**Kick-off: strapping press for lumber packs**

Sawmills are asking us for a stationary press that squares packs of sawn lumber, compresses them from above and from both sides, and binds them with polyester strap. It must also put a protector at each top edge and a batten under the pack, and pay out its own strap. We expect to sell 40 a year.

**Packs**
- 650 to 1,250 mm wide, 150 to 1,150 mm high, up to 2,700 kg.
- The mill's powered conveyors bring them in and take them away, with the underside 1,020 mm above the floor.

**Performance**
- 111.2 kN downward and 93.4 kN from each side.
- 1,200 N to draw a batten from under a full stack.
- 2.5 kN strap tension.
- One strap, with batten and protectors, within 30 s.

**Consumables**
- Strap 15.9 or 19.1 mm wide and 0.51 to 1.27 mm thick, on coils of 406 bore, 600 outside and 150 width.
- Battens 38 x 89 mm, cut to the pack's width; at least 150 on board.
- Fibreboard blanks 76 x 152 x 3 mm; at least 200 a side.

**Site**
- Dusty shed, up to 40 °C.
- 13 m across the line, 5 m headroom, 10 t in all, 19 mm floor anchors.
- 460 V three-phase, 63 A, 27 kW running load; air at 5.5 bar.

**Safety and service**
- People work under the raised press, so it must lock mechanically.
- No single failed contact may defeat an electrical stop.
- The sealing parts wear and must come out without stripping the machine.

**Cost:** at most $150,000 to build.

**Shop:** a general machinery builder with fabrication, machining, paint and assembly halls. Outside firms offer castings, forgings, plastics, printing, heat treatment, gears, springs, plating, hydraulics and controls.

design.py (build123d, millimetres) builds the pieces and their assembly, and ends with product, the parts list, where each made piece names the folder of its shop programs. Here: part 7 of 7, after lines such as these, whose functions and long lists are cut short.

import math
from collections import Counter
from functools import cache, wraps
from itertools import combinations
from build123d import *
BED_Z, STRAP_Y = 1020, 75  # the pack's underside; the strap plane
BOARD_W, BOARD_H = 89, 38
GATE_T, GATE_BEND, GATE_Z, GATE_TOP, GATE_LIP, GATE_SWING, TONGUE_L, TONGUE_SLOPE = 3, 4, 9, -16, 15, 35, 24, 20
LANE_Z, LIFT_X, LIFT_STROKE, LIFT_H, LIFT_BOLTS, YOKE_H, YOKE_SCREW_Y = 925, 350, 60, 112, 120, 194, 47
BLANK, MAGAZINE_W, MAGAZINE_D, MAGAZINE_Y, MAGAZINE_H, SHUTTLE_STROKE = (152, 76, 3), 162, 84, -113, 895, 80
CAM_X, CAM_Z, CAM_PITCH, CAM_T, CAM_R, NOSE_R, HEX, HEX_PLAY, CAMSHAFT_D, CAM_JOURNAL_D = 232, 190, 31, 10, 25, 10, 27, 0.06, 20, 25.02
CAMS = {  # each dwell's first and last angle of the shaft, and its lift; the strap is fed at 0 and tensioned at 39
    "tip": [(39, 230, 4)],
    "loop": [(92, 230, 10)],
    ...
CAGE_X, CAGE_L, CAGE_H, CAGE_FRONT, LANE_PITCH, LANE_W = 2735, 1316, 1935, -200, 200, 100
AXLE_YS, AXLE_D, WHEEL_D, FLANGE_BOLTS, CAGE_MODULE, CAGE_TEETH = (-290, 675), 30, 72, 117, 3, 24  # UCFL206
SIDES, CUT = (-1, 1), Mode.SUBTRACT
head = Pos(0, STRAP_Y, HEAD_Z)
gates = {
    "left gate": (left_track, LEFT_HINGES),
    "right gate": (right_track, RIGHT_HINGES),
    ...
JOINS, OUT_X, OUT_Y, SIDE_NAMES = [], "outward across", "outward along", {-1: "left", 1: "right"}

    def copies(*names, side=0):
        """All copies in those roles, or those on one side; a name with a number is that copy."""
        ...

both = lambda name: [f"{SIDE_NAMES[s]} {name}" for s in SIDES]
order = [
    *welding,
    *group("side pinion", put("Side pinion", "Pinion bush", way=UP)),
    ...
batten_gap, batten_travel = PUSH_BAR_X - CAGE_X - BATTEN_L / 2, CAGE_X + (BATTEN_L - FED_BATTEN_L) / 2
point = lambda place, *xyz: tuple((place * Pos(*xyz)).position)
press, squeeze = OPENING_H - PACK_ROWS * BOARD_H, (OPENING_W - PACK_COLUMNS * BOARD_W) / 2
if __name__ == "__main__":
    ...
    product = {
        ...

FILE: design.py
        "drives": [
            {"joint": "platen", "by": ["Lift barrel-1", "Lift rod-1"], "rated": 111200, "peak": 111200, "speed": 150, "brake": True},
            {"joint": "left arm", "by": ["Side barrel-1", "Side rod-1"], "rated": 93400, "peak": 93400, "speed": 150},  # at 14.3 MPa
            *[{"joint": f"{SIDE_NAMES[s]} unit", "by": [f"Unit motor-{k}", f"Unit motor shaft-{k}"], "rated": 600, "peak": 900, "speed": 150, "brake": True} for s, k in zip(SIDES, (1, 2))],
            *[{"joint": f"{SIDE_NAMES[s]} shuttle", "by": [f"Shuttle cylinder-{k}", f"Shuttle rod-{k}"], "rated": 370, "peak": 440, "speed": 300} for s, k in zip(SIDES, (1, 2))],
            {"joint": "feed wheel", "by": ["Feed servo-1", "Feed shaft-1"], "rated": 43, "peak": 240, "speed": 6000, "brake": True},
            {"joint": "camshaft", "by": ["Sealer servo-1", "Sealer sleeve-1"], "rated": 60, "peak": 150, "speed": 360},
            {"joint": "batten lift", "by": ["Lifter body-1", "Lifter plate-1"], "rated": 3400, "peak": 3400, "speed": 100},  # both cylinders
            {"joint": "cage", "by": ["Cage motor-1", "Cage sleeve-1"], "rated": 2000, "peak": 3000, "speed": 130, "brake": True},
            {"joint": "pusher", "by": ["Pusher motor-1", "Pusher shaft-1"], "rated": 1760, "peak": 2640, "speed": 750, "brake": True},
            {"joint": "reel", "by": ["Reel motor-1", "Reel shaft-1"], "rated": 35, "peak": 60, "speed": 560, "brake": True},
        ],
        "tools": [{"on": "Head plate-1", "at": point(head, CAM_X, 0, 0), "payload_kg": 80}],
        "tolerances": {"together": [["Head plate", "Ram block"]]},  # reamed for their dowels as a pair, and marked
        "order": order,
        "show": [
            {"move": {"pusher": batten_gap}, "seconds": 0.1},
            {"move": {"pusher": batten_gap + batten_travel, "batten": batten_travel, "left arm": squeeze}, "seconds": 1.3},
            {"move": {"platen": press, "pusher": 0}, "seconds": 1.1},
            {"move": {"feed wheel": -1440, "dancer": 600, "batten lift": BED_Z - LANE_Z - BOARD_H, "left unit": squeeze + 30, "right unit": squeeze + 30}, "seconds": 0.7},
            {"move": {"camshaft": CAMS["tip"][0][0], **dict.fromkeys(both("shuttle"), SHUTTLE_STROKE), **dict.fromkeys(both("row"), BLANK[1])}, "seconds": 0.3},
            {"move": {"feed wheel": -720, "reel": -360, "dancer": 0, **dict.fromkeys(both("shuttle"), 0), **dict.fromkeys(gates, GATE_SWING)}, "seconds": 0.5},
            {"move": {"camshaft": 360, **dict.fromkeys(gates, 0)}, "seconds": 0.8},
            {"move": {"platen": 0, "left arm": 0, "left unit": 0, "right unit": 0, "cage": -LANE_PITCH, "idle axle": math.degrees(2 * LANE_PITCH / WHEEL_D)}, "seconds": 1.3},
        ],
        "carries": [{"on": ["Roller-1", "Roller-2"], "newtons": 27000}],
        "stands": False,
        "mounted": copies("Tower base", "Inner base", "Rear base", "Stand strip", "Tail strip", "Dispenser foot", "Console base", "Tank end", "Plinth"),  # the tank only stands on the floor, and the rest is anchored
        "spec": {
            "grams": 9000000,
            "volts": 460,
            "watts": 27000,
            "hot": {"Heater-1": 320},
            "loads": [{"joint": "platen", "newtons": 111200}, {"joint": "left arm", "newtons": 93400}, {"joint": "pusher", "newtons": 1200}],
        },
    }
